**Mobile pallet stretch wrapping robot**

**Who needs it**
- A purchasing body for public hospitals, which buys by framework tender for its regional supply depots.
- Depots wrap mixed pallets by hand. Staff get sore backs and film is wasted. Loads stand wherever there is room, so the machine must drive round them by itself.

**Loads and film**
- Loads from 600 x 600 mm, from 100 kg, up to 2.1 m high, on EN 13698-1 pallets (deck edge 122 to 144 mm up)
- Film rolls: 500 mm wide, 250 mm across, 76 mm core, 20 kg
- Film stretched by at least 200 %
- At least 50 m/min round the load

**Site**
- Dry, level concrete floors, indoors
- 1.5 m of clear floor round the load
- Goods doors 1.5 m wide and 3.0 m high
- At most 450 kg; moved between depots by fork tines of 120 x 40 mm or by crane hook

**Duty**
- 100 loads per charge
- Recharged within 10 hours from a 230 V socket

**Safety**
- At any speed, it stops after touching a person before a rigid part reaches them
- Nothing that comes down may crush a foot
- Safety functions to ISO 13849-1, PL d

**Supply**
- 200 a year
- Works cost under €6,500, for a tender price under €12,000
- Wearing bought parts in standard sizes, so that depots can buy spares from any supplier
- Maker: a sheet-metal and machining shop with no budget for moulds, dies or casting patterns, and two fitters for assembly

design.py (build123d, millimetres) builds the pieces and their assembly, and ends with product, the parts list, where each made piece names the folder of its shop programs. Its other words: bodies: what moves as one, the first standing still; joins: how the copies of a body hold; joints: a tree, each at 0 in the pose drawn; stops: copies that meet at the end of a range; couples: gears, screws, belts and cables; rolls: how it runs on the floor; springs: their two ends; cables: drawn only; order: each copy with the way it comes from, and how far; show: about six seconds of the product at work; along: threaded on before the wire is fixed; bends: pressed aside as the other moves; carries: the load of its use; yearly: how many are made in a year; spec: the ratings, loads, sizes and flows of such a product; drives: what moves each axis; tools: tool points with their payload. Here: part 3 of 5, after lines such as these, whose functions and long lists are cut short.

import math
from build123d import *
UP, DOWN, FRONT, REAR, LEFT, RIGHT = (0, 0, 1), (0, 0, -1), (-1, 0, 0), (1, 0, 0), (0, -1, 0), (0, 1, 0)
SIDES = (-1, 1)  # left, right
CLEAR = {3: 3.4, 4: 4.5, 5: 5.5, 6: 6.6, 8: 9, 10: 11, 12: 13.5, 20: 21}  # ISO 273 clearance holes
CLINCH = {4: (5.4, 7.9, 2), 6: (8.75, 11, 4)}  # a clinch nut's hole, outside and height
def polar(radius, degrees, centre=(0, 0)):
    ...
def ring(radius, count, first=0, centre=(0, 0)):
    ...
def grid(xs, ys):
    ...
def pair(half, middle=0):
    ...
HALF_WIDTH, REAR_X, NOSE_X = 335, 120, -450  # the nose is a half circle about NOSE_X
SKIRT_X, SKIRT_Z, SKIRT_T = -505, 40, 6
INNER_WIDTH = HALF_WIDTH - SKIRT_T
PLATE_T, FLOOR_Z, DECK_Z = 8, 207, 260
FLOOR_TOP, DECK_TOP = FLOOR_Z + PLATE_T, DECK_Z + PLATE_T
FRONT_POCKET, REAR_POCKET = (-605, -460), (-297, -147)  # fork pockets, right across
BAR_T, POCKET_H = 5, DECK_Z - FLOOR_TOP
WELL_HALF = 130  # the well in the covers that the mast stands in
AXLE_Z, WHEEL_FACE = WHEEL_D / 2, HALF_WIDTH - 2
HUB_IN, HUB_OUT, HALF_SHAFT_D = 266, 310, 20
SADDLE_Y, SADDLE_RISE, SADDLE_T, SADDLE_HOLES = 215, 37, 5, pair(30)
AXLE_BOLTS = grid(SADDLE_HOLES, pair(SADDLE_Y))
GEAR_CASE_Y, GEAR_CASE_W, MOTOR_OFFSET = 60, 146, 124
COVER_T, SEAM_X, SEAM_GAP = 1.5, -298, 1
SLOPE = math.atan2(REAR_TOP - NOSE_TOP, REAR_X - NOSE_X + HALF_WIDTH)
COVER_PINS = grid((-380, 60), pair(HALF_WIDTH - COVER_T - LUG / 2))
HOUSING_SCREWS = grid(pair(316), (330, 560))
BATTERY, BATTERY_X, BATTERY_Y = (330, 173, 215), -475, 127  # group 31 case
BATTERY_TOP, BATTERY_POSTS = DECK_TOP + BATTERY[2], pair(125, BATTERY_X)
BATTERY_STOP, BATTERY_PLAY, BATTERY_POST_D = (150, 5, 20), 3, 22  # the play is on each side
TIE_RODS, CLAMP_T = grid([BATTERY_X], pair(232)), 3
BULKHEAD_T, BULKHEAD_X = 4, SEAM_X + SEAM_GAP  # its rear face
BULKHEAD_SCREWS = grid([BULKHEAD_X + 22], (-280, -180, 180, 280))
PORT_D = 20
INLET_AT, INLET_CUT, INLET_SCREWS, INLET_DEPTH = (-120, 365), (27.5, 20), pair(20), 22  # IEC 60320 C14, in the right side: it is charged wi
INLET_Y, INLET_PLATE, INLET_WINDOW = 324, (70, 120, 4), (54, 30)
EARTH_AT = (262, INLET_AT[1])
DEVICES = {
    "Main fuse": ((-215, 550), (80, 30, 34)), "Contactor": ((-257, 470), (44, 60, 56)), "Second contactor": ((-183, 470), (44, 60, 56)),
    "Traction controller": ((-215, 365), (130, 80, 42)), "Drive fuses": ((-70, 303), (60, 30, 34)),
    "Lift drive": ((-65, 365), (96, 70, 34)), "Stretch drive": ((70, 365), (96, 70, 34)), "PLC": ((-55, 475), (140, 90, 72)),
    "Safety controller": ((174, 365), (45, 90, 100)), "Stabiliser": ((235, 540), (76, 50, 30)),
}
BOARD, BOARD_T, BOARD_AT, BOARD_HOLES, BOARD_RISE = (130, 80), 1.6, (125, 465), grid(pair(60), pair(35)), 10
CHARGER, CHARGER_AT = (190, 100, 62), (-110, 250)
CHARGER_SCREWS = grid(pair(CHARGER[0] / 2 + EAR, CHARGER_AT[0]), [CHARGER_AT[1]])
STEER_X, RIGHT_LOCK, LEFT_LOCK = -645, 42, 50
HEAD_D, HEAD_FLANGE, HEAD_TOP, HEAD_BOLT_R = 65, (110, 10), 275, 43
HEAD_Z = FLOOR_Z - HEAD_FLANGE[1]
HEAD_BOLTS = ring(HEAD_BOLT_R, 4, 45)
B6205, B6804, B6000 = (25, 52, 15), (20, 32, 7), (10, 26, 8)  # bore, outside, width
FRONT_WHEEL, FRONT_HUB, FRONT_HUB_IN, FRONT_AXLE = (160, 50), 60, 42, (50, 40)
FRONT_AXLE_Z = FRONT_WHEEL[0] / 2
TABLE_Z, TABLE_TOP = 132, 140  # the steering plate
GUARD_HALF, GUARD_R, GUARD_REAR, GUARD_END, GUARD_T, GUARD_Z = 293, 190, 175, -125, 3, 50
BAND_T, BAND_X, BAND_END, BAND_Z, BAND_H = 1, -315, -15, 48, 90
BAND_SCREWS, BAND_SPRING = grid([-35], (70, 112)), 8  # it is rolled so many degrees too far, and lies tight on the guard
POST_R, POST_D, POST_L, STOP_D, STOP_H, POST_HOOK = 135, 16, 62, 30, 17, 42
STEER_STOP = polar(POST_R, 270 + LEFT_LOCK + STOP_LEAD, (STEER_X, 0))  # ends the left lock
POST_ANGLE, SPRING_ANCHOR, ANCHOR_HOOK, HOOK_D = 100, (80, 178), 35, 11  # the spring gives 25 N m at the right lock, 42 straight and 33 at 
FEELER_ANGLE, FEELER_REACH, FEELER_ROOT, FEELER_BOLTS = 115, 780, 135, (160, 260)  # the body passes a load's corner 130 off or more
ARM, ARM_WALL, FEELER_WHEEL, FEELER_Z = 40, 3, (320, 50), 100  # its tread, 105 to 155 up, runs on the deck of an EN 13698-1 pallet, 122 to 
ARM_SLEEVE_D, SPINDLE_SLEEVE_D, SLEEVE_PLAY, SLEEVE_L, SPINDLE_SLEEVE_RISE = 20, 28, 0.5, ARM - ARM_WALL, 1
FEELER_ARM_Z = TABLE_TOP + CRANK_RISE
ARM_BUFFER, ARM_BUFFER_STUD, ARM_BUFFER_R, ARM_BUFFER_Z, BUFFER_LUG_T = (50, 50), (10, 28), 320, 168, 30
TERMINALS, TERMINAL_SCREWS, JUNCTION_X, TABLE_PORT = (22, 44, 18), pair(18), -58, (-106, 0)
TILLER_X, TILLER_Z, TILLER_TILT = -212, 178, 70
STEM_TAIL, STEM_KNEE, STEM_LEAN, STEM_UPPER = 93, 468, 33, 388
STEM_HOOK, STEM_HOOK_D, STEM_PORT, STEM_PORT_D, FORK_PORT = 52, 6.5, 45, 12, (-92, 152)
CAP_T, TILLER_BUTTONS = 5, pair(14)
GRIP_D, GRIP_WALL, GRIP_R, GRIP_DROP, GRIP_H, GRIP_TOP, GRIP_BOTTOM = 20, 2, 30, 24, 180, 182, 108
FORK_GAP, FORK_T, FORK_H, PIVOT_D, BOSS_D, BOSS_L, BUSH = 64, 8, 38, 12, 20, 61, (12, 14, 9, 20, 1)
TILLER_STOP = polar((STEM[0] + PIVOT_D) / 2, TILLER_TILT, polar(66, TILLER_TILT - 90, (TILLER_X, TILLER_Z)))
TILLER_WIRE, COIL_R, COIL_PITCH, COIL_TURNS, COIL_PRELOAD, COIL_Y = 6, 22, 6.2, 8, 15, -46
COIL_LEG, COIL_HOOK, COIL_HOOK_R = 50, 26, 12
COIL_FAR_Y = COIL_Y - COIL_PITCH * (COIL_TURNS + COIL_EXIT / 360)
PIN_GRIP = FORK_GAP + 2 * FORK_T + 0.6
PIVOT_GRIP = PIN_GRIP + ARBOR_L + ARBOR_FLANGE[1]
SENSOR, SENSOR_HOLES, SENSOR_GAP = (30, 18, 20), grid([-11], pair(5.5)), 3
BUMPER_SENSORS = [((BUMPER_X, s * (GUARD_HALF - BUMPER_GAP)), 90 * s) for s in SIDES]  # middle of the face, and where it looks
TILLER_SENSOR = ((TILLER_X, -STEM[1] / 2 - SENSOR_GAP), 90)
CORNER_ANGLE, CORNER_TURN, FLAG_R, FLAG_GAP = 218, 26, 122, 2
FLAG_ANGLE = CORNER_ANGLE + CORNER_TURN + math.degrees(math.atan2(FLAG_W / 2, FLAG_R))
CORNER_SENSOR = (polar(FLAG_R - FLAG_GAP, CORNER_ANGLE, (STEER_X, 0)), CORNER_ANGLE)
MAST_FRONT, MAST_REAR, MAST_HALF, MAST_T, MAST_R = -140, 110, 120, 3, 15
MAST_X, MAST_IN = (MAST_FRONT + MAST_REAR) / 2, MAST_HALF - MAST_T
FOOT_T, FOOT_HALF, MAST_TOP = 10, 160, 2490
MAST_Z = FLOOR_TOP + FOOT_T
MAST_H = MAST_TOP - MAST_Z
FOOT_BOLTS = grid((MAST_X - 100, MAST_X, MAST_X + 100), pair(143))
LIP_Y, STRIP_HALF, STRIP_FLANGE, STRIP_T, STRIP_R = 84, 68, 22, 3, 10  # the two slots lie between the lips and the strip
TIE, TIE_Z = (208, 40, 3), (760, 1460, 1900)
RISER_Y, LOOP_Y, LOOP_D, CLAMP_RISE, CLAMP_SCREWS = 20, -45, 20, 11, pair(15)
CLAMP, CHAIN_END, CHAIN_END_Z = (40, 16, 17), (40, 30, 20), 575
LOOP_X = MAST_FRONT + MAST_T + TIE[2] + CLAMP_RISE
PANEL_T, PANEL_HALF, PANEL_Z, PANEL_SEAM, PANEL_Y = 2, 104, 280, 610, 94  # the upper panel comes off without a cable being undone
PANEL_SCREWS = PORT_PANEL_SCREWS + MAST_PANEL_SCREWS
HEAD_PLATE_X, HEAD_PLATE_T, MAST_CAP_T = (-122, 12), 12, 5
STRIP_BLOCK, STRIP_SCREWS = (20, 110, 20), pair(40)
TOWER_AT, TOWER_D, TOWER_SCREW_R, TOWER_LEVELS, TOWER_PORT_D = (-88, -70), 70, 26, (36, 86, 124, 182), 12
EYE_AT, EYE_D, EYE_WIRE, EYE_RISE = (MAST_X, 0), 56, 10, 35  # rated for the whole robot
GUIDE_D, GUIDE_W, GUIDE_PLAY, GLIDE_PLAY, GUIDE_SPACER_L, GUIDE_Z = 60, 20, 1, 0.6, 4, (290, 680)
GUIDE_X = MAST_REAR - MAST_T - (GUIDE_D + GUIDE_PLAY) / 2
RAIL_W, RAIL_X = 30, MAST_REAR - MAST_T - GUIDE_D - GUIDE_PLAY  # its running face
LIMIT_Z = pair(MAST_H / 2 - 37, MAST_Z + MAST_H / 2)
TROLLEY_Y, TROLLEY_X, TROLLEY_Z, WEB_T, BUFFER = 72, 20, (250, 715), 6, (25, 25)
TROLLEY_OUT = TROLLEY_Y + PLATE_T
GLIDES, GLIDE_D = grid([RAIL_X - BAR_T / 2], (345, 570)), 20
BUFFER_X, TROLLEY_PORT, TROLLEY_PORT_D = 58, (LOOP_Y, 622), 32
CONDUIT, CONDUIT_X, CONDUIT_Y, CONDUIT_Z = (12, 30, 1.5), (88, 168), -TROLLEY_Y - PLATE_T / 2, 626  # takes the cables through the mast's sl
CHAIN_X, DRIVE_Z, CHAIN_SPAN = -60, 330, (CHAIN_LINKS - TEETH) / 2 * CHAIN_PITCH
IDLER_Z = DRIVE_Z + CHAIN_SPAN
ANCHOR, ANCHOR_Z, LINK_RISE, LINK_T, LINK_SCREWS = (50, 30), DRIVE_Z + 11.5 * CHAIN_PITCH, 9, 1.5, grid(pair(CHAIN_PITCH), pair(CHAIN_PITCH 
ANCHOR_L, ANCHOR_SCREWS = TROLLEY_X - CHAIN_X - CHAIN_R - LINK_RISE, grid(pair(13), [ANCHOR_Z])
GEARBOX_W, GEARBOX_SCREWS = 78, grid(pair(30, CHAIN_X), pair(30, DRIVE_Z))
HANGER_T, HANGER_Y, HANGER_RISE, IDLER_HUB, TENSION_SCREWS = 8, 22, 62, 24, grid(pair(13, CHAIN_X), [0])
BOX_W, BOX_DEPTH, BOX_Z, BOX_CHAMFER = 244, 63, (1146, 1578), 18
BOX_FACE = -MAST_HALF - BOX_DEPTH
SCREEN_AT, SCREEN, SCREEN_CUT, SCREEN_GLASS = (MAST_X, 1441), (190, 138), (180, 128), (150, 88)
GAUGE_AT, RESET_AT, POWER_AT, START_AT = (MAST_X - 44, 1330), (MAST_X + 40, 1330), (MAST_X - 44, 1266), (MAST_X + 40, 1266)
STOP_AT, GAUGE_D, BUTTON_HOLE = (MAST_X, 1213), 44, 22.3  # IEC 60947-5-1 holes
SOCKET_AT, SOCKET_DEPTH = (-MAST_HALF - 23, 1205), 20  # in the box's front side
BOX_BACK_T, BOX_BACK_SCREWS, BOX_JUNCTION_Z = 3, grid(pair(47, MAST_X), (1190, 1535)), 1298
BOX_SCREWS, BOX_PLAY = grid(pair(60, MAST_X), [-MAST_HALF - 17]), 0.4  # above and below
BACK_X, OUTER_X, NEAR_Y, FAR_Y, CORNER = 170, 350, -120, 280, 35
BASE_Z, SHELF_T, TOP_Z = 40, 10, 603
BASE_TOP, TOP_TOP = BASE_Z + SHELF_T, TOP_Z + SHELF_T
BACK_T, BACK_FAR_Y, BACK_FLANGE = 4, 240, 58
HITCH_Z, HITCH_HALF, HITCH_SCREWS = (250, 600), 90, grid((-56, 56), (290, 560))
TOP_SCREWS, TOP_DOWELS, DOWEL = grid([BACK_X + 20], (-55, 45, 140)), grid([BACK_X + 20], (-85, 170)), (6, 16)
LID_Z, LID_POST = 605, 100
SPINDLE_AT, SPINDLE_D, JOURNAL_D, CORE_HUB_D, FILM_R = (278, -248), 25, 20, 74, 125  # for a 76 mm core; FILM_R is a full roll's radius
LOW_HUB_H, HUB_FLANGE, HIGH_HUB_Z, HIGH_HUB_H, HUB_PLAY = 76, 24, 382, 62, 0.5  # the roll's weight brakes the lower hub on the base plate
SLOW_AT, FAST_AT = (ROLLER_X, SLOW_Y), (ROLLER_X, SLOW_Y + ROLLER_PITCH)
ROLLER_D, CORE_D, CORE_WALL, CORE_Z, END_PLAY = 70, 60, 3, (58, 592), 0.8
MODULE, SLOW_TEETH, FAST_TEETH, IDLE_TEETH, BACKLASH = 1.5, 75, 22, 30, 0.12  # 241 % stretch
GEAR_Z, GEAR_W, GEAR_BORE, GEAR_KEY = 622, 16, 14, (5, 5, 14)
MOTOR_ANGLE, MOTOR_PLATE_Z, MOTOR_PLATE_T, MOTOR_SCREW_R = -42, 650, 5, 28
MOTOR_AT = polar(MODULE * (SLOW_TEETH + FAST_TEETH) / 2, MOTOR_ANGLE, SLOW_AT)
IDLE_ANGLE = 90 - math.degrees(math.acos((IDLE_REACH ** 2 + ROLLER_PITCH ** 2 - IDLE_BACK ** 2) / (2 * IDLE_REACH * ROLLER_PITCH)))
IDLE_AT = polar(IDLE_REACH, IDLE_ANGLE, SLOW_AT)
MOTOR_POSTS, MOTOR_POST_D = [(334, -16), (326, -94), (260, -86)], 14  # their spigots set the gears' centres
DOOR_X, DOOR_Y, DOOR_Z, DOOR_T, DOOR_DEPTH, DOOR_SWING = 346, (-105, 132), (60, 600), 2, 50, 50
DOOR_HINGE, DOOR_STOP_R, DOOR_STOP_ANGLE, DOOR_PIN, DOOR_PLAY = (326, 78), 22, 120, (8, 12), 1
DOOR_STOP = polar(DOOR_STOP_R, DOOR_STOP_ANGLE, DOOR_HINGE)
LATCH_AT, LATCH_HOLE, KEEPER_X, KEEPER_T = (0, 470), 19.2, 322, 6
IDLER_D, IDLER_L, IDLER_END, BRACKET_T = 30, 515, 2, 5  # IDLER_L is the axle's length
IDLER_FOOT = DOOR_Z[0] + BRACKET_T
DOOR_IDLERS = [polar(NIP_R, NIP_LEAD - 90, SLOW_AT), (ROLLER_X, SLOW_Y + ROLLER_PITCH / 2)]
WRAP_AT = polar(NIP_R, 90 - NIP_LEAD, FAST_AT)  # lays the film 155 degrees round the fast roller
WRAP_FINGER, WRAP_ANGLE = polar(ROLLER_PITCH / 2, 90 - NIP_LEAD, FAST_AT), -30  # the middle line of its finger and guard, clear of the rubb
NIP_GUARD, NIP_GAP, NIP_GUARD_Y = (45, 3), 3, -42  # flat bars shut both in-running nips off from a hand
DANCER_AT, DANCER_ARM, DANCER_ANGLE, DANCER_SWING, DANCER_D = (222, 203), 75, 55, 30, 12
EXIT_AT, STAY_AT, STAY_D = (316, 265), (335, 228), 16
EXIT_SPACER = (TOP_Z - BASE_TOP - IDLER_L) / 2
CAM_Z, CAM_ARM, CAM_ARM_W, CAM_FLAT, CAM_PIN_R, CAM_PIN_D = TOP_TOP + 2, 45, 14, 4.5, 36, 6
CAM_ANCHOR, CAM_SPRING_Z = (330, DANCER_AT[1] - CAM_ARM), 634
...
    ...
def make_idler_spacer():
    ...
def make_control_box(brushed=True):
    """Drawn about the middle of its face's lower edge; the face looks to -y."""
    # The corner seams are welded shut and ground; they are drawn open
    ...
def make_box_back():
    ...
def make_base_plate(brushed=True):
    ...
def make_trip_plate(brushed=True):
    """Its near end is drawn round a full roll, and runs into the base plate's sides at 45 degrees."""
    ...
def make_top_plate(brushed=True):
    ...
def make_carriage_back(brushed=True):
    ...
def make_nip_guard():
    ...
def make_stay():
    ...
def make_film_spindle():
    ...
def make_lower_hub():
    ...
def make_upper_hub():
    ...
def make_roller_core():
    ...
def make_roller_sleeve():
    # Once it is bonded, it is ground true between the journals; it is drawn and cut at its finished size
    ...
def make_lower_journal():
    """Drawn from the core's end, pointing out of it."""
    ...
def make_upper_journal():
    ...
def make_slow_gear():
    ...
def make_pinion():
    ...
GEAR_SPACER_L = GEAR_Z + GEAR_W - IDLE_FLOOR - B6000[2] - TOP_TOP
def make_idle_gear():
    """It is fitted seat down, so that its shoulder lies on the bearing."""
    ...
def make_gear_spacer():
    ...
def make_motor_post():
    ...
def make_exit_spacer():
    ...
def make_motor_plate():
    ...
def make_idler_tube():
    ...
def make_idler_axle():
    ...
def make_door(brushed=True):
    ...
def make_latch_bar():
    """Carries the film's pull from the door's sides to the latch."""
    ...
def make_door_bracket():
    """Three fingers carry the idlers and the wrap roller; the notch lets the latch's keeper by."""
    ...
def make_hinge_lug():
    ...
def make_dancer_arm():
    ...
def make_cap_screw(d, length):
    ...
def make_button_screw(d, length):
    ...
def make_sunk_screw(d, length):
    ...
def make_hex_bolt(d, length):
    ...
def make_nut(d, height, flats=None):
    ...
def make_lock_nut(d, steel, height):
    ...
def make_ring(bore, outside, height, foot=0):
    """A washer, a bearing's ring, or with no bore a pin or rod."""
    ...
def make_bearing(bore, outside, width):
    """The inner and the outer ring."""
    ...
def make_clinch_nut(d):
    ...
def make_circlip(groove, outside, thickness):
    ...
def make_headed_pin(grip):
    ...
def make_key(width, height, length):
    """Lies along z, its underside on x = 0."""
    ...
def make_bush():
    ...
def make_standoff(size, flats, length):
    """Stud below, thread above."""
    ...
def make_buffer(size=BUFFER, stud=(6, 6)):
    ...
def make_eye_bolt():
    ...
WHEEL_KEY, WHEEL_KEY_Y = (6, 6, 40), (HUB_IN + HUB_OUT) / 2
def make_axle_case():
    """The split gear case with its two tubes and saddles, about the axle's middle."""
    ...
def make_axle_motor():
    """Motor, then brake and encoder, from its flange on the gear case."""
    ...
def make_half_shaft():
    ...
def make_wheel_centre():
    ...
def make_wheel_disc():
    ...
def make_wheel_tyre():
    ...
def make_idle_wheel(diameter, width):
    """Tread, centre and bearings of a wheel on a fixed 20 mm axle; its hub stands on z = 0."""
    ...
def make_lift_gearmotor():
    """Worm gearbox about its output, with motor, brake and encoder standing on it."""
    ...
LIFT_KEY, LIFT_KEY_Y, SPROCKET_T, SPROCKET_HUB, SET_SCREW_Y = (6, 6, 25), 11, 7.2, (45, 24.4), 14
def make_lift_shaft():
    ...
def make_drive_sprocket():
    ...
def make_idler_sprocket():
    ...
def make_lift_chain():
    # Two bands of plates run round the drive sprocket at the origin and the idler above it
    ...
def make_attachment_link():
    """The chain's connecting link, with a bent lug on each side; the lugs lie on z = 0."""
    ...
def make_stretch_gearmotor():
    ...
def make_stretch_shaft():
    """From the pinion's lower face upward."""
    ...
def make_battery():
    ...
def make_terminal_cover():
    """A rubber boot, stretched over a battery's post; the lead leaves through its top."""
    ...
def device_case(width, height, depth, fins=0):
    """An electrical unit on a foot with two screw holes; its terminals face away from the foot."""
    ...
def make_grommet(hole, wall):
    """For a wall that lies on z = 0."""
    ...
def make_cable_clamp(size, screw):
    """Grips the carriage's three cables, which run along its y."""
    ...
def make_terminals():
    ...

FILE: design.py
def make_inlet():
    with BuildPart() as inlet:
        pad(span(pair(25), pair(12), 6), 3)
        pad(span(pair(INLET_CUT[0] / 2 - 0.2), pair(INLET_CUT[1] / 2 - 0.2), 2), INLET_DEPTH, Plane.XY.offset(-INLET_DEPTH))
        pad([(-12, -8), (12, -8), (12, 3), (7, 8), (-7, 8), (-12, 3)], 17, Plane.XY.offset(-14), Mode.SUBTRACT)
        for x, y in ((-7, -2), (0, 2), (7, -2)):
            block(pair(1, x), pair(2, y), (-15, -1))
        holes(grid(INLET_SCREWS, [0]), CLEAR[3])
    return inlet.part


def make_sensor():
    """Looks along +x from its face at x = 0."""
    with BuildPart() as sensor:
        pad(span((-SENSOR[0], 0), pair(SENSOR[1] / 2), 1.5), SENSOR[2])
        holes(SENSOR_HOLES, CLEAR[3], reach=SENSOR[2])
    return sensor.part


def make_safety_edge():
    length, width, height = EDGE
    with BuildPart() as edge:
        pad([(-width / 2, 0), (width / 2, 0), (width / 2, -height, 7), (-width / 2, -height, 7)], length, Plane.YZ.offset(-length / 2))
    return edge.part


def make_tower():
    """Foot, connection base, red lamp and sounder."""
    r, (base, lamp, sounder, top) = TOWER_D / 2, TOWER_LEVELS
    with BuildPart() as foot:
        turned([(6, 2), (9, 2), (9, 0), (r, 0), (r, 4), (20, 4), (11, 12), (11, base + 10), (6, base + 10)])
        holes(ring(TOWER_SCREW_R, 3), CLEAR[5])
    with BuildPart() as body:
        turned([(11, base), (r - 6, base), (r - 1, base + 6), (r - 1, lamp - 10), (r, lamp - 9), (r, lamp), (0, lamp), (0, base + 10), (11, base + 10)])
    with BuildPart() as head:
        turned([(0, sounder), (r, sounder), (r, sounder + 9), (r - 2, sounder + 10), (r - 2, sounder + 18), (r, sounder + 19), (r, sounder + 28), (r - 2, sounder + 29),
                (r - 2, top - 14), (r, top - 13), (r, top - 3), (r - 3, top), (r - 9, top), (r - 9, top - 3), (0, top - 3)])
    return foot.part, body.part, make_ring(0, TOWER_D - 3, sounder - lamp, lamp), head.part


def make_screen():
    """Case, glass and one of the clips that hold it behind the panel."""
    body = SCREEN_CUT[0] / 2 - 0.5, SCREEN_CUT[1] / 2 - 0.5
    with BuildPart() as case:
        pad(span(pair(SCREEN[0] / 2), pair(SCREEN[1] / 2), 4), 7)
        pad(span(pair(body[0]), pair(body[1]), 2), 30, Plane.XY.offset(-30))
        block(pair(SCREEN_GLASS[0] / 2), pair(SCREEN_GLASS[1] / 2), (5, 7), Mode.SUBTRACT)
        for s in SIDES:
            block(pair(50), sorted((s * (body[1] - 4), s * body[1])), (-14, -10), Mode.SUBTRACT)
    with BuildPart() as glass:
        block(pair(SCREEN_GLASS[0] / 2), pair(SCREEN_GLASS[1] / 2), (5, 6.5))
    with BuildPart() as clip:
        block(pair(50), (body[1], body[1] + 8), (-14, -COVER_T))
        block(pair(50), (body[1] - 4, body[1]), (-14, -10))
    return case.part, glass.part, clip.part


def make_bezel(d, outside, height, depth, face):
    """A panel device on a barrel of d, with a recess for its button or dial."""
    with BuildPart() as bezel:
        turned(stepped([(d, 0), (outside, height)], -depth, edge=0.8))
        if face:
            bosses([(0, 0)], face, (height - 3, height), mode=Mode.SUBTRACT)
    return bezel.part


def make_gauge():
    """The case, and the dial that lies under its lip."""
    dial = GAUGE_D - 1
    with BuildPart() as case:
        turned(stepped([(GAUGE_D, 0), (52, 8)], -36, edge=0.8))
        turned([(0, 4), (dial / 2, 4), (dial / 2, 6.5), (dial / 2 - 1, 6.5), (dial / 2 - 1, 8), (0, 8)], mode=Mode.SUBTRACT)
    return case.part, make_ring(0, dial, 2.5, 4)


def make_double_bezel():
    with BuildPart() as bezel:
        with BuildSketch():
            SlotOverall(55, 30, 90)
        extrude(amount=10)
        bosses([(0, 0)], 22, (-42, 0))
        bosses(grid([0], pair(13)), 22, (7, 10), mode=Mode.SUBTRACT)
    return bezel.part


def make_selector_knob():
    with BuildPart() as knob:
        bosses([(0, 0)], 15, (7, 11))
        pad(span(pair(3), pair(10), 2), 11, Plane.XY.offset(11))
    return knob.part


def make_stop_head():
    with BuildPart() as head:
        turned([(0, 19), (11, 19), (12, 27), (20, 29), (20, 41, 5), (0, 43)])
    return head.part


LATCH_REACH = DOOR_X - KEEPER_X + 0.2  # from the door's face to the cam
# The cam sits on the usual 8 mm square, which ends inside it, so that screw and washer clamp it on the shank's shoulder
LATCH_SHANK, LATCH_SQUARE, LATCH_CAM_T, LATCH_WASHER = 12, 8, 4, (6.4, 12, 1.6)
LATCH_END, LATCH_THREAD = 0.5 - LATCH_REACH - LATCH_CAM_T, 16


def make_latch():
    """Housing, handle and cam of the quarter-turn latch."""
    with BuildPart() as housing:
        turned(stepped([(19, 0), (30, 7)], -18, LATCH_SHANK + 0.1, 0.8))
    with BuildPart() as handle:
        turned(stepped([(LATCH_SHANK, 7.1), (15, 32)], -LATCH_REACH, edge=0.3))
        pad(span(pair(36), (24, 36), 4), 10, Plane.XZ.offset(-5))
        block(pair(LATCH_SQUARE / 2), pair(LATCH_SQUARE / 2), (LATCH_END, -LATCH_REACH))
        bosses([(0, 0)], 6, (LATCH_END, LATCH_END + LATCH_THREAD), mode=Mode.SUBTRACT)
    with BuildPart() as cam:
        pad(span(pair(10), (-10, 36), 6), LATCH_CAM_T, Plane.XY.offset(-LATCH_REACH - LATCH_CAM_T))
        window(span(pair(LATCH_SQUARE / 2), pair(LATCH_SQUARE / 2)), reach=40)
    return housing.part, handle.part, cam.part


# Places


def on(x, y, z, way=UP):
    """Stands a piece's z axis along the way."""
    return Location(Plane((x, y, z), (0, 1, 0) if abs(way[0]) else (1, 0, 0), way))


def sensor_place(sensor, z, under=False):
    (x, y), angle = sensor
    return Pos(x, y, z) * Rot(0, 0, angle) * Rot(180 * under, 0, 0)


def between(a, b):
    return Location(Plane(a, z_dir=Vector(b) - Vector(a)))


def meshed(phase, teeth, toward, others):
    """How a gear of so many others teeth is turned, to mesh with one that is turned by phase and sees it at the angle toward."""
    return toward + 180 + 180 / others - (phase - toward) * teeth / others


STEERING = Pos(STEER_X, 0, 0) * Rot(0, 0, -RIGHT_LOCK)
FEELER = STEERING * Rot(0, 0, FEELER_ANGLE)
BUFFER_SEAT = FEELER * Pos(ARM_BUFFER_R, -ARM / 2 - ARM_BUFFER[1], ARM_BUFFER_Z) * Plane((0, 0, 0), FRONT, RIGHT).location
TILLER = STEERING * Pos(TILLER_X, 0, TILLER_Z)
TILLER_HEAD = TILLER * Pos(0, 0, STEM_KNEE) * Rot(0, STEM_LEAN, 0) * Pos(0, 0, STEM_UPPER)
REAR_WHEELS = [on(0, 0, AXLE_Z, LEFT), on(0, 0, AXLE_Z, RIGHT)]
FRONT_WHEELS = [STEERING * on(0, s * FRONT_HUB_IN, FRONT_AXLE_Z, (0, s, 0)) for s in SIDES]
ARBOR = TILLER * on(0, -FORK_GAP / 2 - FORK_T, 0, LEFT)
PINS = [TILLER * on(0, PIN_GRIP - PIVOT_GRIP - FORK_GAP / 2 - FORK_T, 0, RIGHT), STEERING * on(TILLER_STOP[0], -FORK_GAP / 2 - FORK_T, TILLER_STOP[1], RIGHT)]
GUIDES = [on(GUIDE_X, s * TROLLEY_OUT, z, (0, s, 0)) for s in SIDES for z in GUIDE_Z]
LIFT_DRIVE, LIFT_IDLER = on(CHAIN_X, 0, DRIVE_Z, RIGHT), on(CHAIN_X, 0, IDLER_Z, RIGHT)
ANCHOR_PLACE = on(TROLLEY_X, 0, ANCHOR_Z, FRONT)
DANCER_TIP = polar(DANCER_ARM, DANCER_ANGLE, DANCER_AT)
IDLERS = [*[Pos(x, y, IDLER_FOOT) for x, y in (*DOOR_IDLERS, DANCER_TIP)], Pos(*EXIT_AT, BASE_TOP + EXIT_SPACER), Pos(*WRAP_AT, IDLER_FOOT)]
IDLER_ENDS = [place * end for place in IDLERS for end in (Pos(0, 0, IDLER_END), Pos(0, 0, IDLER_L - IDLER_END - B6000[2]))]
IDLE_PHASE = meshed(0, SLOW_TEETH, IDLE_ANGLE, IDLE_TEETH)
FAST_PHASE = meshed(IDLE_PHASE, IDLE_TEETH, math.degrees(math.atan2(FAST_AT[1] - IDLE_AT[1], FAST_AT[0] - IDLE_AT[0])), FAST_TEETH)
ROLLERS = [Pos(*SLOW_AT, 0), Pos(*FAST_AT, 0) * Rot(0, 0, FAST_PHASE)]
MOTOR_SHAFT = Pos(*MOTOR_AT, 0) * Rot(0, 0, meshed(0, SLOW_TEETH, MOTOR_ANGLE, FAST_TEETH))
LATCH = on(DOOR_X, *LATCH_AT, REAR)
LUG_FACES = (DOOR_Y[0] + DOOR_T + DOOR_PLAY + PLATE_T, DOOR_Y[1] - DOOR_T - DOOR_PLAY)
SENSORS = [
    *[STEERING * sensor_place(s, TABLE_Z, True) for s in (*BUMPER_SENSORS, TILLER_SENSOR)], sensor_place(CORNER_SENSOR, FLOOR_Z, True),
    *[on(RAIL_X - BAR_T, -TROLLEY_OUT - SENSOR_GAP, z, FRONT) for z in LIMIT_Z], sensor_place(DOOR_SENSOR, TOP_Z, True),
    sensor_place(DANCER_SENSOR, TOP_TOP), sensor_place(PHOTOCELL, TOP_TOP),
]
JUNCTIONS = [STEERING * Pos(JUNCTION_X, 0, TABLE_TOP), Pos(*TERMINALS_AT, TOP_TOP), on(MAST_X, -MAST_HALF - BOX_BACK_T, BOX_JUNCTION_Z, LEFT)]
CABLE_CLAMPS = [on(LOOP_X - CLAMP_RISE, RISER_Y, z, REAR) for z in TIE_Z[:2]]
CHAIN_ENDS = [on(x, LOOP_Y, z, to) * Rot(0, 0, 180) for x, z, to in ((LOOP_X - CLAMP_RISE, TIE_Z[1], REAR), (TROLLEY_X, CHAIN_END_Z, FRONT))]
INLET, SOCKET = on(INLET_AT[0], INLET_Y, INLET_AT[1], RIGHT), on(MAST_X - BOX_W / 2, *SOCKET_AT, FRONT)
TOWER = Pos(*TOWER_AT, MAST_TOP + MAST_CAP_T)


def on_box(at, out=0):
    return on(at[0], BOX_FACE - out, at[1], LEFT)


def on_bulkhead(at, out=0):
    return on(BULKHEAD_X + out, *at, REAR)


def point(place, *xyz):
    return list((place * Pos(*xyz)).position)


def way(place, *xyz):
    return list((place * Pos(*xyz)).position - place.position)


SPRING_ENDS = {
    "Steering spring": [tuple(a + (b - a).normalized() * POST_D / 2) for a, b in (STEERING_HOOKS, STEERING_HOOKS[::-1])],
    "Tiller spring": [point(TILLER, 0, COIL_Y + COIL_HOOK, STEM_HOOK), point(TILLER, COIL_R, COIL_FAR_Y, -COIL_LEG)],
    "Dancer spring": [(x, CAM_ANCHOR[1], CAM_SPRING_Z) for x in (DANCER_AT[0] + 2.5, CAM_ANCHOR[0] - 2.5)],
}

if __name__ == "__main__":
    side_skirt, pocket_wall, battery_stop, axle_block = make_side_skirt(), make_pocket_wall(), make_battery_stop(), make_axle_block()
    hood_cheek, housing_cheek, cover_lug = make_hood_cheek(), make_housing_cheek(), make_cover_lug()
    half_shaft, wheel_centre, wheel_disc, wheel_tyre, battery = make_half_shaft(), make_wheel_centre(), make_wheel_disc(), make_wheel_tyre(), make_battery()
    fork_cheek, tiller_grip = make_fork_cheek(), make_tiller_grip()
    nip_guard, safety_edge, terminal_cover = make_nip_guard(), make_safety_edge(), make_terminal_cover()
    cable_clamp, chain_end = make_cable_clamp(CLAMP, 3), make_cable_clamp(CHAIN_END, 4)
    front_tread, front_centre, front_bearings = make_idle_wheel(*FRONT_WHEEL)

    feeler_tread, feeler_centre, feeler_bearings = make_idle_wheel(*FEELER_WHEEL)
    mast_rail, mast_tie, strip_block, trolley_cheek = make_mast_rail(), make_mast_tie(), make_strip_block(), make_trolley_cheek()
    guide_wheel, guide_spacer, glide, buffer, bush, sensor = make_guide_wheel(), make_guide_spacer(), make_glide(), make_buffer(), make_bush(), make_sensor()
    tower_foot, tower_base, tower_lamp, tower_sounder = make_tower()
    screen_case, screen_glass, screen_clip = make_screen()
    gauge_case, gauge_dial = make_gauge()
    latch_housing, latch_handle, latch_cam = make_latch()
    roller_core, roller_sleeve, lower_journal, upper_journal = make_roller_core(), make_roller_sleeve(), make_lower_journal(), make_upper_journal()
    pinion, motor_post, exit_spacer, idler_tube, idler_axle = make_pinion(), make_motor_post(), make_exit_spacer(), make_idler_tube(), make_idler_axle()
    door_bracket, hinge_lug, dancer_arm, terminals = make_door_bracket(), make_hinge_lug(), make_dancer_arm(), make_terminals()
    (inner_6205, outer_6205), (inner_6804, outer_6804), (inner_6000, outer_6000) = make_bearing(*B6205), make_bearing(*B6804), make_bearing(*B6000)
    cap = {size: make_cap_screw(*size) for size in ((3, 6), (3, 8), (3, 20), (3, 25), (4, 8), (4, 10), (4, 25), (5, 12), (5, 16), (5, 25), (6, 10), (6, 16), (6, 20), (6, 40),
                                                    (8, 12), (8, 16), (8, 20), (8, 60), (10, 30), (10, 45), (10, 60))}
    button = {size: make_button_screw(*size) for size in ((4, 8), (5, 12), (5, 16), (6, 10), (6, 12), (6, 16), (8, 16), (10, 30))}
    lock_nut = {d: make_lock_nut(d, *heights) for d, heights in {5: (4.7, 6.2), 6: (5.2, 7), 8: (6.8, 9.2), 10: (8.4, 11.4), 12: (10.8, 14.4), 20: (18, 24)}.items()}
    weld_nut = {6: make_nut(6, 5, 11), 10: make_nut(10, 8, 17)}
    wheel_bolt, nut_m8, thin_nut, panel_nut = make_hex_bolt(20, 90), make_nut(8, 6.8), make_nut(20, 10), make_nut(22, 4, 26)
    wide_washer_m8, gear_washer, gear_key, wheel_key = make_ring(8.4, 24, 2), make_ring(5.3, 20, 1.5), make_key(*GEAR_KEY), make_key(*WHEEL_KEY)
    cover_pin, door_pin, cam_pin, tie_rod = make_ring(0, 8, 20), make_ring(0, *DOOR_PIN), make_ring(0, CAM_PIN_D, 20), make_ring(0, 8, 245, -245)
    dowel, trip_stud = make_ring(0, *DOWEL), make_ring(0, 5, TRIP_STUD_L)
    pin_clip, clinch_nut, tension_screw = make_circlip(11.5, 15, 1), {d: make_clinch_nut(d) for d in CLINCH}, make_sunk_screw(8, 45)
    board_post, lid_post, button_bezel, button_cap = make_standoff(3, 5.5, BOARD_RISE), make_standoff(6, 10, LID_POST), make_bezel(22, 30, 10, 42, 22), make_ring(0, 22, 3.5, 7)
    drive_button, arm_sleeve = make_bezel(16, 19, 3, 25, 0), make_arm_sleeve()
    grommet = {wall: make_grommet(PORT_D, wall) for wall in (PANEL_T, BULKHEAD_T, MAST_T + BOX_BACK_T, PLATE_T)}
    device = {name: device_case(*size, fins=8 * (name in ("Traction controller", "Lift drive", "Stretch drive"))) for name, (at, size) in DEVICES.items()}
    guide_bearings = [place * Pos(0, 0, GUIDE_SPACER_L + z) for place in GUIDES for z in (0, GUIDE_W - B6000[2])]
    box_ends = ((BOX_Z[0], DOWN, 0), (BOX_Z[1], UP, BOX_PLAY))
    head_bearings = [Pos(STEER_X, 0, z) for z in (HEAD_Z, HEAD_TOP - B6205[2])]
    roller_bearings = [place * Pos(0, 0, z) for z in (BASE_TOP - B6804[2], TOP_Z) for place in ROLLERS]
    board_holes = [(BOARD_AT[0] + y, BOARD_AT[1] + z) for y, z in BOARD_HOLES]
    spindle_top = HIGH_HUB_Z + HIGH_HUB_H - 6 + HUB_PLAY
    upper_bracket = IDLER_FOOT + IDLER_L

    assembly = Compound(children=[
        Pos(0, 0, FLOOR_Z) * make_floor_plate(),  # Floor plate-1
        *[Pos(0, y, 0) * side_skirt for y in (-INNER_WIDTH, HALF_WIDTH)],  # Side skirt
        Pos(REAR_X - SKIRT_T, 0, 0) * make_rear_skirt(),  # Rear skirt-1
        *[Pos(x, 0, FLOOR_TOP) * pocket_wall for x in (FRONT_POCKET[1], REAR_POCKET[0] - BAR_T, REAR_POCKET[1])],  # Pocket wall
        Pos(FRONT_POCKET[0] - BAR_T, 0, FLOOR_TOP) * make_nose_wall(),  # Nose wall-1
        Pos(NOSE_X, 0, FLOOR_TOP) * make_nose_band(),  # Nose band-1
        Pos(0, 0, DECK_Z) * make_deck_plate(),  # Deck plate-1
        *[Pos(BATTERY_X, s * y, DECK_TOP) * battery_stop for s in SIDES for y in pair((BATTERY[1] + BATTERY_STOP[1]) / 2 + BATTERY_PLAY, BATTERY_Y)],  # Battery stop
        *[Pos(x, s * BATTERY_Y, DECK_TOP) * Rot(0, 0, 90) * battery_stop for s in SIDES for x in pair((BATTERY[0] + BATTERY_STOP[1]) / 2 + BATTERY_PLAY, BATTERY_X)],  # Battery stop
        *[Pos(x, y, DECK_Z) * cover_pin for x, y in COVER_PINS],  # Cover pin
        Pos(INLET_AT[0], INLET_Y, DECK_TOP) * make_inlet_plate(),  # Inlet plate-1

        *[Pos(0, s * SADDLE_Y, AXLE_Z + SADDLE_RISE) * axle_block for s in SIDES],  # Axle block
        Pos(0, 0, AXLE_Z) * make_axle_case(),  # Axle case-1
        on(-MOTOR_OFFSET, GEAR_CASE_Y - 38, AXLE_Z, LEFT) * make_axle_motor(),  # Traction motor-1
        *[place * half_shaft for place in REAR_WHEELS],  # Half shaft
        *[on(x, y, AXLE_Z + SADDLE_RISE - SADDLE_T, DOWN) * cap[8, 60] for x, y in AXLE_BOLTS],  # Axle bolt
        *[place * Pos(HALF_SHAFT_D / 2 - 0.6 * WHEEL_KEY[1], 0, WHEEL_KEY_Y) * wheel_key for place in REAR_WHEELS],  # Wheel key
        *[place * wheel_centre for place in REAR_WHEELS],  # Wheel centre
        *[place * wheel_disc for place in REAR_WHEELS],  # Wheel disc
        *[place * wheel_tyre for place in REAR_WHEELS],  # Wheel tyre
        *[place * Pos(0, 0, HUB_OUT) * wide_washer_m8 for place in REAR_WHEELS],  # Wheel washer
        *[place * Pos(0, 0, HUB_OUT + 2) * cap[8, 20] for place in REAR_WHEELS],  # Wheel screw

        Pos(STEER_X, 0, HEAD_Z) * make_steering_head(),  # Steering head-1
        *[on(STEER_X + x, y, HEAD_Z, DOWN) * cap[8, 20] for x, y in HEAD_BOLTS],  # Head bolt
        *[place * inner_6205 for place in head_bearings],  # Head bearing inner
        *[place * outer_6205 for place in head_bearings],  # Head bearing outer
        Pos(*STEER_STOP, FLOOR_Z - STOP_H) * make_steering_stop(),  # Steering stop-1
        on(*STEER_STOP, FLOOR_Z - STOP_H, DOWN) * make_sunk_screw(8, 25),  # Stop screw-1
        BUFFER_SEAT * make_buffer_lug(),  # Buffer lug-1
        BUFFER_SEAT * make_buffer(ARM_BUFFER, ARM_BUFFER_STUD),  # Steering buffer-1
        on(*SPRING_ANCHOR, FLOOR_Z, DOWN) * make_spring_anchor(),  # Spring anchor-1
        STEERING * make_king_pin(),  # King pin-1
        STEERING * Pos(0, 0, HEAD_Z + B6205[2]) * make_king_spacer(),  # King spacer-1
        STEERING * Pos(0, 0, HEAD_TOP) * make_ring(21, 37, 3),  # King washer-1
        STEERING * Pos(0, 0, HEAD_TOP + 3) * lock_nut[20],  # King nut-1
        STEERING * Pos(0, 0, TABLE_Z) * make_steering_plate(),  # Steering plate-1
        *[STEERING * Pos(0, y, 0) * fork_cheek for y in (-FORK_GAP / 2, FORK_GAP / 2 + FORK_T)],  # Fork cheek
        STEERING * make_wheel_guard(),  # Wheel guard-1
        STEERING * Pos(0, 0, FRONT_AXLE_Z) * make_front_axle(),  # Front axle-1
        *[place * front_tread for place in FRONT_WHEELS],  # Front tread
        *[place * front_centre for place in FRONT_WHEELS],  # Front centre
        *[place * front_bearings for place in FRONT_WHEELS],  # Front bearings
        *[place * Pos(0, 0, FRONT_HUB) * wheel_bolt for place in FRONT_WHEELS],  # Wheel bolt
        STEERING * Pos(0, -POST_R, TABLE_TOP) * make_stop_post(),  # Stop post-1
        STEERING * Rot(0, 0, FLAG_ANGLE) * Pos(FLAG_R, 0, TABLE_TOP) * make_corner_flag(),  # Corner flag-1
        STEERING * Pos(*polar(POST_R, POST_ANGLE), TABLE_TOP) * make_steering_post(),  # Steering post-1
        between(*SPRING_ENDS["Steering spring"]) * make_steering_spring(),  # Steering spring-1
        STEERING * make_bumper_band(),  # Bumper band-1
        *[STEERING * on(x, s * (GUARD_HALF + BAND_T), z, (0, s, 0)) * button[6, 12] for s in SIDES for x, z in BAND_SCREWS],  # Band screw
        *[STEERING * on(x, s * (GUARD_HALF - GUARD_T), z, (0, -s, 0)) * lock_nut[6] for s in SIDES for x, z in BAND_SCREWS],  # Band nut
        FEELER * Pos(0, 0, TABLE_TOP + ARM / 2) * make_feeler_arm(),  # Feeler arm-1
        *[FEELER * Pos(r, 0, TABLE_TOP + ARM_WALL) * arm_sleeve for r in FEELER_BOLTS],  # Arm sleeve
        FEELER * Pos(FEELER_REACH, 0, FEELER_ARM_Z + ARM_WALL) * make_spindle_sleeve(),  # Spindle sleeve-1
        *[FEELER * Pos(r, 0, TABLE_TOP + ARM) * cap[10, 60] for r in FEELER_BOLTS],  # Arm bolt
        *[FEELER * on(r, 0, TABLE_Z, DOWN) * lock_nut[10] for r in FEELER_BOLTS],  # Arm nut
        FEELER * on(FEELER_REACH, 0, FEELER_Z, DOWN) * make_hex_bolt(20, 150),  # Feeler spindle-1
        FEELER * Pos(FEELER_REACH, 0, FEELER_Z) * feeler_tread,  # Feeler tread-1
        FEELER * Pos(FEELER_REACH, 0, FEELER_Z) * feeler_centre,  # Feeler centre-1
        FEELER * Pos(FEELER_REACH, 0, FEELER_Z) * feeler_bearings,  # Feeler bearings-1
        *[FEELER * Pos(FEELER_REACH, 0, z) * thin_nut for z in (FEELER_Z + FRONT_HUB, FEELER_ARM_Z - 10, FEELER_ARM_Z + ARM + SPINDLE_SLEEVE_RISE)],  # Feeler nut

        TILLER * make_tiller_stem(),  # Tiller stem-1
        TILLER * on(0, -BOSS_L / 2, 0, RIGHT) * make_pivot_boss(),  # Pivot boss-1
        *[TILLER * on(0, s * BOSS_L / 2, 0, (0, s, 0)) * bush for s in SIDES],  # Tiller bush
        TILLER_HEAD * make_tiller_cap(),  # Tiller cap-1
        *[TILLER_HEAD * Pos(0, y, CAP_T) * drive_button for y in TILLER_BUTTONS],  # Drive button
        *[TILLER_HEAD * Location(Plane((0, 0, -GRIP_DROP), (0, s, 0), (s, 0, 0))) * tiller_grip for s in SIDES],  # Tiller grip
        PINS[0] * make_headed_pin(PIVOT_GRIP),  # Pivot pin-1
        PINS[1] * make_headed_pin(PIN_GRIP),  # Stop pin-1
        *[place * Pos(0, 0, grip + 0.05) * pin_clip for place, grip in zip(PINS, (PIVOT_GRIP, PIN_GRIP))],  # Pin clip
        TILLER * make_tiller_spring(),  # Tiller spring-1
        ARBOR * make_spring_arbor(),  # Spring arbor-1

        Pos(BULKHEAD_X, 0, 0) * make_bulkhead(),  # Bulkhead-1
        *[Pos(x, y, DECK_TOP + BULKHEAD_T) * cap[8, 12] for x, y in BULKHEAD_SCREWS],  # Bulkhead screw
        on_bulkhead(DEVICES["Main fuse"][0]) * device["Main fuse"],  # Main fuse-1
        *[on_bulkhead(DEVICES[name][0]) * device["Contactor"] for name in ("Contactor", "Second contactor")],  # Contactor
        on_bulkhead(DEVICES["Safety controller"][0]) * device["Safety controller"],  # Safety controller-1
        on_bulkhead(DEVICES["Drive fuses"][0]) * device["Drive fuses"],  # Drive fuses-1
        on_bulkhead(DEVICES["Traction controller"][0]) * device["Traction controller"],  # Traction controller-1
        on_bulkhead(DEVICES["Lift drive"][0]) * device["Lift drive"],  # Lift drive-1
        on_bulkhead(DEVICES["Stretch drive"][0]) * device["Stretch drive"],  # Stretch drive-1
        on_bulkhead(DEVICES["PLC"][0]) * device["PLC"],  # PLC-1
        on_bulkhead(DEVICES["Stabiliser"][0]) * device["Stabiliser"],  # Stabiliser-1
        *[on_bulkhead(at, 3) * cap[4, 8] for name in DEVICES for at in device_screws(name)],  # Device screw
        *[on_bulkhead(at) * board_post for at in board_holes],  # Board post
        on_bulkhead(BOARD_AT, BOARD_RISE) * make_interface_board(),  # Interface board-1
        *[on_bulkhead(at, BOARD_RISE + BOARD_T) * cap[3, 6] for at in board_holes],  # Board screw
        INLET * make_inlet(),  # Mains inlet-1
        *[INLET * Pos(x, 0, 3) * cap[3, 8] for x in INLET_SCREWS],  # Inlet screw
        on(BULKHEAD_X - BULKHEAD_T, *EARTH_AT, FRONT) * cap[5, 16],  # Earth stud-1
        *[on_bulkhead(EARTH_AT, out) * make_nut(5, 4.7) for out in (0, 4.7)],  # Earth nut
        Pos(*CHARGER_AT, DECK_TOP) * device_case(*CHARGER, fins=12),  # Charger-1
        *[Pos(x, y, DECK_TOP + 3) * cap[4, 8] for x, y in CHARGER_SCREWS],  # Charger screw
        *[Pos(BATTERY_X, s * BATTERY_Y, DECK_TOP) * battery for s in SIDES],  # Battery
        *[Pos(x, s * BATTERY_Y, BATTERY_TOP) * terminal_cover for s in SIDES for x in BATTERY_POSTS],  # Terminal cover
        *[Pos(x, y, DECK_Z + 245) * tie_rod for x, y in TIE_RODS],  # Tie rod
        *[Pos(x, y, DECK_TOP) * nut_m8 for x, y in TIE_RODS],  # Rod nut
        Pos(BATTERY_X, 0, BATTERY_TOP) * make_battery_clamp(),  # Battery clamp-1
        *[Pos(x, y, BATTERY_TOP + CLAMP_T) * lock_nut[8] for x, y in TIE_RODS],  # Clamp nut

        Pos(0, 0, 0) * make_hood_skirt(),  # Hood skirt-1
        Pos(NOSE_X, 0, under_top(NOSE_X)) * Rot(0, -math.degrees(SLOPE), 0) * make_hood_top(),  # Hood top-1
        *[Pos(0, y, 0) * hood_cheek for y in (-WELL_HALF, WELL_HALF + COVER_T)],  # Hood cheek
        *[Pos(x, y, DECK_TOP) * cover_lug for x, y in COVER_PINS],  # Cover lug
        Pos(0, -HALF_WIDTH, 0) * make_left_housing_side(),  # Left housing side-1
        Pos(0, HALF_WIDTH, 0) * make_right_housing_side(),  # Right housing side-1
        Pos(0, 0, 0) * make_left_housing_back(),  # Left housing back-1
        Pos(0, 0, 0) * make_right_housing_back(),  # Right housing back-1
        *[Pos(0, y, 0) * housing_cheek for y in (-WELL_HALF, WELL_HALF + COVER_T)],  # Housing cheek
        *[on_bulkhead(at, COVER_T) * clinch_nut[6] for at in HOUSING_SCREWS],  # Housing nut
        *[on(BULKHEAD_X - BULKHEAD_T, y, z, FRONT) * cap[6, 10] for y, z in HOUSING_SCREWS],  # Housing screw

        Pos(0, 0, FLOOR_TOP) * make_mast_foot(),  # Mast foot-1
        *[Pos(x, y, MAST_Z) * cap[10, 30] for x, y in FOOT_BOLTS],  # Foot bolt
        *[on(x, y, FLOOR_Z, DOWN) * weld_nut[10] for x, y in FOOT_BOLTS],  # Foot nut
        Pos(0, 0, 0) * make_left_mast_side(),  # Left mast side-1
        Pos(0, 0, 0) * make_right_mast_side(),  # Right mast side-1
        *[Pos(RAIL_X, s * MAST_IN, MAST_Z + MAST_H / 2) * Rot(90 + 90 * s, 0, 0) * mast_rail for s in SIDES],  # Mast rail
        *[Pos(MAST_FRONT + MAST_T, 0, z) * mast_tie for z in TIE_Z],  # Mast tie
        Pos(0, MAST_IN, 0) * make_gearbox_plate(),  # Gearbox plate-1
        *[on(MAST_FRONT + MAST_T, y, z, REAR) * clinch_nut[6] for y, z in sorted(PANEL_SCREWS)],  # Panel nut
        *[on(x, -MAST_IN, z, RIGHT) * clinch_nut[6] for x, z in BOX_BACK_SCREWS],  # Back nut
        *[place * cable_clamp for place in CABLE_CLAMPS],  # Cable clamp
        *[place * Pos(x, 0, CLAMP[2]) * cap[3, 20] for place in CABLE_CLAMPS for x in CLAMP_SCREWS],  # Clamp screw
        *[place * chain_end for place in CHAIN_ENDS],  # Energy chain end
        *[place * Pos(x, 0, CHAIN_END[2]) * cap[4, 25] for place in CHAIN_ENDS for x in CLAMP_SCREWS],  # Chain end screw
        Pos(0, 0, MAST_TOP - HEAD_PLATE_T) * make_head_plate(),  # Head plate-1
        *[Pos(MAST_REAR - STRIP_T, 0, z) * strip_block for z in (MAST_Z + STRIP_BLOCK[2] / 2, MAST_TOP - STRIP_BLOCK[2] / 2)],  # Strip block
        Pos(0, 0, MAST_TOP) * make_mast_cap(),  # Mast cap-1
        Pos(MAST_REAR, 0, 0) * make_cover_strip(),  # Cover strip-1
        *[on(MAST_REAR, y, z, REAR) * button[5, 12] for z in (MAST_Z + STRIP_BLOCK[2] / 2, MAST_TOP - STRIP_BLOCK[2] / 2) for y in STRIP_SCREWS],  # Strip screw
        Pos(MAST_FRONT - PANEL_T, 0, 0) * make_mast_panel(),  # Mast panel-1
        Pos(MAST_FRONT - PANEL_T, 0, 0) * make_port_panel(),  # Port panel-1
        *[on(MAST_FRONT - PANEL_T, y, z, FRONT) * button[6, 10] for y, z in PANEL_SCREWS],  # Panel screw
        Pos(*EYE_AT, MAST_TOP + MAST_CAP_T) * make_eye_bolt(),  # Lifting eye-1
        TOWER * tower_foot,  # Tower foot-1
        TOWER * tower_base,  # Tower base-1
        TOWER * tower_lamp,  # Tower lamp-1
        TOWER * tower_sounder,  # Tower sounder-1
        *[TOWER * Pos(x, y, 4) * button[5, 16] for x, y in ring(TOWER_SCREW_R, 3)],  # Tower screw

        Pos(CHAIN_X, 0, DRIVE_Z) * make_lift_gearmotor(),  # Lift gearmotor-1
        LIFT_DRIVE * make_lift_shaft(),  # Lift shaft-1
        *[on(x, MAST_HALF, z, RIGHT) * cap[6, 20] for x, z in GEARBOX_SCREWS],  # Gearbox screw
        LIFT_DRIVE * Pos(10 - 0.6 * LIFT_KEY[1], 0, LIFT_KEY_Y) * make_key(*LIFT_KEY),  # Lift key-1
        LIFT_DRIVE * make_drive_sprocket(),  # Drive sprocket-1
        on(CHAIN_X - 20, SET_SCREW_Y, DRIVE_Z, FRONT) * make_ring(0, 6, 10, -10),  # Sprocket set screw-1
        on(CHAIN_X, 0, DRIVE_Z, LEFT) * make_lift_chain(),  # Lift chain-1
        Pos(CHAIN_X, 0, IDLER_Z) * make_idler_hanger(),  # Idler hanger-1
        LIFT_IDLER * Rot(0, 0, 180) * make_idler_sprocket(),  # Idler sprocket-1
        LIFT_IDLER * make_ring(12, 20, IDLER_HUB, -IDLER_HUB / 2),  # Idler race-1
        on(CHAIN_X, -IDLER_HUB / 2, IDLER_Z, LEFT) * make_hex_bolt(12, 60),  # Idler bolt-1
        LIFT_IDLER * Pos(0, 0, IDLER_HUB / 2) * make_idler_spacer(),  # Idler spacer-1
        LIFT_IDLER * Pos(0, 0, HANGER_Y + HANGER_T) * lock_nut[12],  # Idler nut-1
        *[Pos(x, y, MAST_TOP) * tension_screw for x, y in TENSION_SCREWS],  # Tension screw
        *[on(x, y, MAST_TOP - HEAD_PLATE_T, DOWN) * nut_m8 for x, y in TENSION_SCREWS],  # Tension nut

        Pos(TROLLEY_X, 0, 0) * make_trolley_web(),  # Trolley web-1
        *[Pos(0, y, 0) * trolley_cheek for y in (-TROLLEY_Y, TROLLEY_OUT)],  # Trolley cheek
        Pos(BACK_X - PLATE_T, 0, 0) * make_hitch_plate(),  # Hitch plate-1
        Pos(CONDUIT_X[0], CONDUIT_Y, CONDUIT_Z) * make_cable_conduit(),  # Cable conduit-1
        *[place * Pos(0, 0, -GUIDE_SPACER_L) * guide_spacer for place in guide_bearings],  # Guide spacer
        *[place * Pos(0, 0, GUIDE_SPACER_L) * guide_wheel for place in GUIDES],  # Guide wheel
        *[place * inner_6000 for place in guide_bearings],  # Guide bearing inner
        *[place * outer_6000 for place in guide_bearings],  # Guide bearing outer
        *[place * Pos(0, 0, GUIDE_SPACER_L + GUIDE_W) * cap[10, 45] for place in GUIDES],  # Guide screw
        *[place * on(0, 0, -PLATE_T, DOWN) * lock_nut[10] for place in GUIDES],  # Guide nut
        *[on(x, s * TROLLEY_OUT, z, (0, s, 0)) * glide for s in SIDES for x, z in GLIDES],  # Glide
        *[on(BUFFER_X, 0, z, to) * buffer for z, to in zip(TROLLEY_Z, (DOWN, UP))],  # Buffer
        ANCHOR_PLACE * make_chain_anchor(),  # Chain anchor-1
        *[on(TROLLEY_X + WEB_T, y, z, REAR) * cap[8, 16] for y, z in ANCHOR_SCREWS],  # Anchor screw
        ANCHOR_PLACE * Pos(0, 0, ANCHOR_L) * make_attachment_link(),  # Attachment link-1
        *[ANCHOR_PLACE * Pos(x, y, ANCHOR_L + LINK_T) * cap[4, 10] for x, y in LINK_SCREWS],  # Link screw

        Pos(0, -MAST_HALF, 0) * make_box_back(),  # Box back-1
        *[on(x, -MAST_HALF - BOX_BACK_T, z, LEFT) * button[6, 10] for x, z in BOX_BACK_SCREWS],  # Back screw
        Pos(MAST_X, BOX_FACE, BOX_Z[0]) * make_control_box(),  # Control box-1
        *[on(x, y, z, to) * button[4, 8] for z, to, play in box_ends for x, y in BOX_SCREWS],  # Box screw
        *[on(x, y, z, to) * on(0, 0, -COVER_T - play - BOX_BACK_T, DOWN) * clinch_nut[4] for z, to, play in box_ends for x, y in BOX_SCREWS],  # Box nut
        on_box(SCREEN_AT) * screen_case,  # Screen case-1
        on_box(SCREEN_AT) * screen_glass,  # Screen glass-1
        *[on_box(SCREEN_AT) * Rot(0, 0, a) * screen_clip for a in (0, 180)],  # Screen clip
        on_box(GAUGE_AT) * gauge_case,  # Gauge case-1
        on_box(GAUGE_AT) * gauge_dial,  # Gauge dial-1
        on_box(GAUGE_AT, -COVER_T - 5) * make_ring(GAUGE_D, 52, 5),  # Gauge ring-1
        on_box(RESET_AT) * button_bezel,  # Button bezel-1
        on_box(RESET_AT) * button_cap,  # Button cap-1
        on_box(POWER_AT) * make_bezel(22, 30, 10, 42, 15),  # Selector bezel-1
        on_box(POWER_AT) * Rot(0, 0, 45) * make_selector_knob(),  # Selector knob-1
        SOCKET * make_bezel(22, 28, 6, SOCKET_DEPTH, 0),  # Service socket-1
        on_box(START_AT) * make_double_bezel(),  # Double bezel-1
        on_box(START_AT) * Pos(0, 13) * button_cap,  # Start button-1
        on_box(START_AT) * Pos(0, -13) * button_cap,  # Halt button-1
        on_box(STOP_AT) * make_ring(BUTTON_HOLE, 58, 1),  # Stop legend-1
        on_box(STOP_AT, 1) * make_bezel(22, 29, 18, 46, 0),  # Emergency stop body-1
        on_box(STOP_AT) * make_stop_head(),  # Emergency stop head-1
        *[on_box(at, -COVER_T - 4) * panel_nut for at in (RESET_AT, POWER_AT, START_AT, STOP_AT)],  # Button nut
        SOCKET * Pos(0, 0, -COVER_T - 4) * panel_nut,  # Button nut-5

        Pos(0, 0, BASE_Z) * make_base_plate(),  # Base plate-1
        Pos(BACK_X, 0, 0) * make_carriage_back(),  # Carriage back-1
        *[Pos(0, y, 0) * hinge_lug for y in LUG_FACES],  # Hinge lug

        *[on(BACK_X + BACK_T, y, z, REAR) * cap[8, 12] for y, z in HITCH_SCREWS],  # Hitch screw
        Pos(BACK_X + BACK_T, NIP_GUARD_Y, IDLER_FOOT) * nip_guard,  # Nip guard-1
        *[Pos(x, y, BASE_Z) * safety_edge for x, y in EDGES_AT],  # Safety edge
        Pos(0, 0, TRIP_TOP - TRIP_T) * make_trip_plate(),  # Trip plate-1
        *[Pos(x, y, TRIP_TOP - TRIP_T) * trip_stud for x, y in TRIP_STUDS],  # Trip stud
        *[Pos(x, y, BASE_TOP) * lock_nut[5] for x, y in TRIP_STUDS],  # Trip nut
        Pos(0, 0, TOP_Z) * make_top_plate(),  # Top plate-1
        *[Pos(x, y, TOP_TOP) * cap[6, 20] for x, y in TOP_SCREWS],  # Top screw
        *[Pos(x, y, TOP_TOP - DOWEL[1]) * dowel for x, y in TOP_DOWELS],  # Top dowel
        *[on(x, y, TOP_Z - BACK_T, DOWN) * weld_nut[6] for x, y in TOP_SCREWS],  # Top nut
        Pos(*STAY_AT, BASE_TOP) * make_stay(),  # Stay-1
        *[on(*STAY_AT, z, to) * cap[6, 20] for z, to in ((BASE_Z, DOWN), (TOP_TOP, UP))],  # Stay screw
        Pos(*SPINDLE_AT, BASE_TOP) * make_film_spindle(),  # Film spindle-1
        on(*SPINDLE_AT, BASE_Z, DOWN) * button[10, 30],  # Spindle bolt-1
        Pos(*SPINDLE_AT, BASE_TOP) * make_lower_hub(),  # Lower hub-1
        Pos(*SPINDLE_AT, HIGH_HUB_Z) * make_upper_hub(),  # Upper hub-1
        Pos(*SPINDLE_AT, spindle_top) * wide_washer_m8,  # Spindle washer-1
        Pos(*SPINDLE_AT, spindle_top + 2) * button[8, 16],  # Spindle screw-1

        *[place * Pos(0, 0, CORE_Z[0]) * roller_core for place in ROLLERS],  # Roller core
        *[place * Pos(0, 0, CORE_Z[0] + 6) * roller_sleeve for place in ROLLERS],  # Roller sleeve
        *[place * on(0, 0, CORE_Z[0], DOWN) * lower_journal for place in ROLLERS],  # Lower journal
        *[place * Pos(0, 0, CORE_Z[1]) * upper_journal for place in ROLLERS],  # Upper journal
        *[place * inner_6804 for place in roller_bearings],  # Roller bearing inner
        *[place * outer_6804 for place in roller_bearings],  # Roller bearing outer
        ROLLERS[0] * Pos(0, 0, GEAR_Z) * make_slow_gear(),  # Slow gear-1
        *[place * Pos(0, 0, GEAR_Z) * pinion for place in (ROLLERS[1], MOTOR_SHAFT)],  # Pinion
        *[place * Pos(GEAR_BORE / 2 - 0.6 * GEAR_KEY[1], 0, GEAR_Z + GEAR_W / 2) * gear_key for place in (*ROLLERS, MOTOR_SHAFT)],  # Gear key
        *[place * Pos(0, 0, GEAR_Z + GEAR_W) * gear_washer for place in ROLLERS],  # Gear washer
        MOTOR_SHAFT * on(0, 0, GEAR_Z, DOWN) * gear_washer,  # Gear washer-3
        *[place * Pos(0, 0, GEAR_Z + GEAR_W + 1.5) * button[5, 12] for place in ROLLERS],  # Gear screw
        MOTOR_SHAFT * on(0, 0, GEAR_Z - 1.5, DOWN) * button[5, 12],  # Gear screw-3
        Pos(*IDLE_AT, TOP_TOP) * make_gear_spacer(),  # Gear spacer-1
        Pos(*IDLE_AT, GEAR_Z + GEAR_W) * Rot(0, 0, IDLE_PHASE) * Rot(180, 0, 0) * make_idle_gear(),  # Idle gear-1
        Pos(*IDLE_AT, TOP_TOP + GEAR_SPACER_L) * inner_6000,  # Gear bearing inner-1
        Pos(*IDLE_AT, TOP_TOP + GEAR_SPACER_L) * outer_6000,  # Gear bearing outer-1
        Pos(*IDLE_AT, TOP_TOP + GEAR_SPACER_L + B6000[2]) * cap[10, 30],  # Gear stud-1
        *[Pos(x, y, TOP_TOP) * motor_post for x, y in MOTOR_POSTS],  # Motor post
        Pos(0, 0, MOTOR_PLATE_Z) * make_motor_plate(),  # Motor plate-1
        *[Pos(x, y, MOTOR_PLATE_Z + MOTOR_PLATE_T) * button[8, 16] for x, y in MOTOR_POSTS],  # Post screw
        Pos(*MOTOR_AT, MOTOR_PLATE_Z + MOTOR_PLATE_T) * make_stretch_gearmotor(),  # Stretch gearmotor-1
        MOTOR_SHAFT * Pos(0, 0, GEAR_Z) * make_stretch_shaft(),  # Stretch shaft-1
        *[on(x, y, MOTOR_PLATE_Z, DOWN) * cap[5, 12] for x, y in ring(MOTOR_SCREW_R, 4, 0, MOTOR_AT)],  # Motor screw

        *[place * idler_axle for place in IDLERS],  # Idler axle
        *[place * Pos(0, 0, IDLER_END) * idler_tube for place in IDLERS[:2]],  # Pressure tube
        *[place * Pos(0, 0, IDLER_END) * idler_tube for place in IDLERS[2:]],  # Idler tube
        *[place * inner_6000 for place in IDLER_ENDS],  # Idler bearing inner
        *[place * outer_6000 for place in IDLER_ENDS],  # Idler bearing outer
        *[place * on(0, 0, z, to) * button[6, 16] for place in (*IDLERS[:3], IDLERS[4]) for z, to in ((-BRACKET_T, DOWN), (IDLER_L + BRACKET_T, UP))],  # Idler screw
        *[Pos(*EXIT_AT, z) * exit_spacer for z in (BASE_TOP, TOP_Z - EXIT_SPACER)],  # Exit spacer
        *[on(*EXIT_AT, z, to) * cap[6, 40] for z, to in ((BASE_Z, DOWN), (TOP_TOP, UP))],  # Exit screw

        Pos(0, 0, 0) * make_door(),  # Door-1
        *[Pos(0, 0, z) * door_bracket for z in (DOOR_Z[0], upper_bracket)],  # Door bracket
        Pos(*polar(IDLER_D / 2 + NIP_GAP, WRAP_ANGLE, WRAP_FINGER), IDLER_FOOT) * Rot(0, 0, WRAP_ANGLE) * nip_guard,  # Nip guard-2
        Pos(DOOR_X - DOOR_T - PLATE_T, 0, 0) * make_latch_bar(),  # Latch bar-1
        *[on(x, y, z, to) * door_pin for y, to in ((LUG_FACES[0], LEFT), (LUG_FACES[1] - PLATE_T, RIGHT)) for x, z in (DOOR_HINGE, DOOR_STOP)],  # Door pin
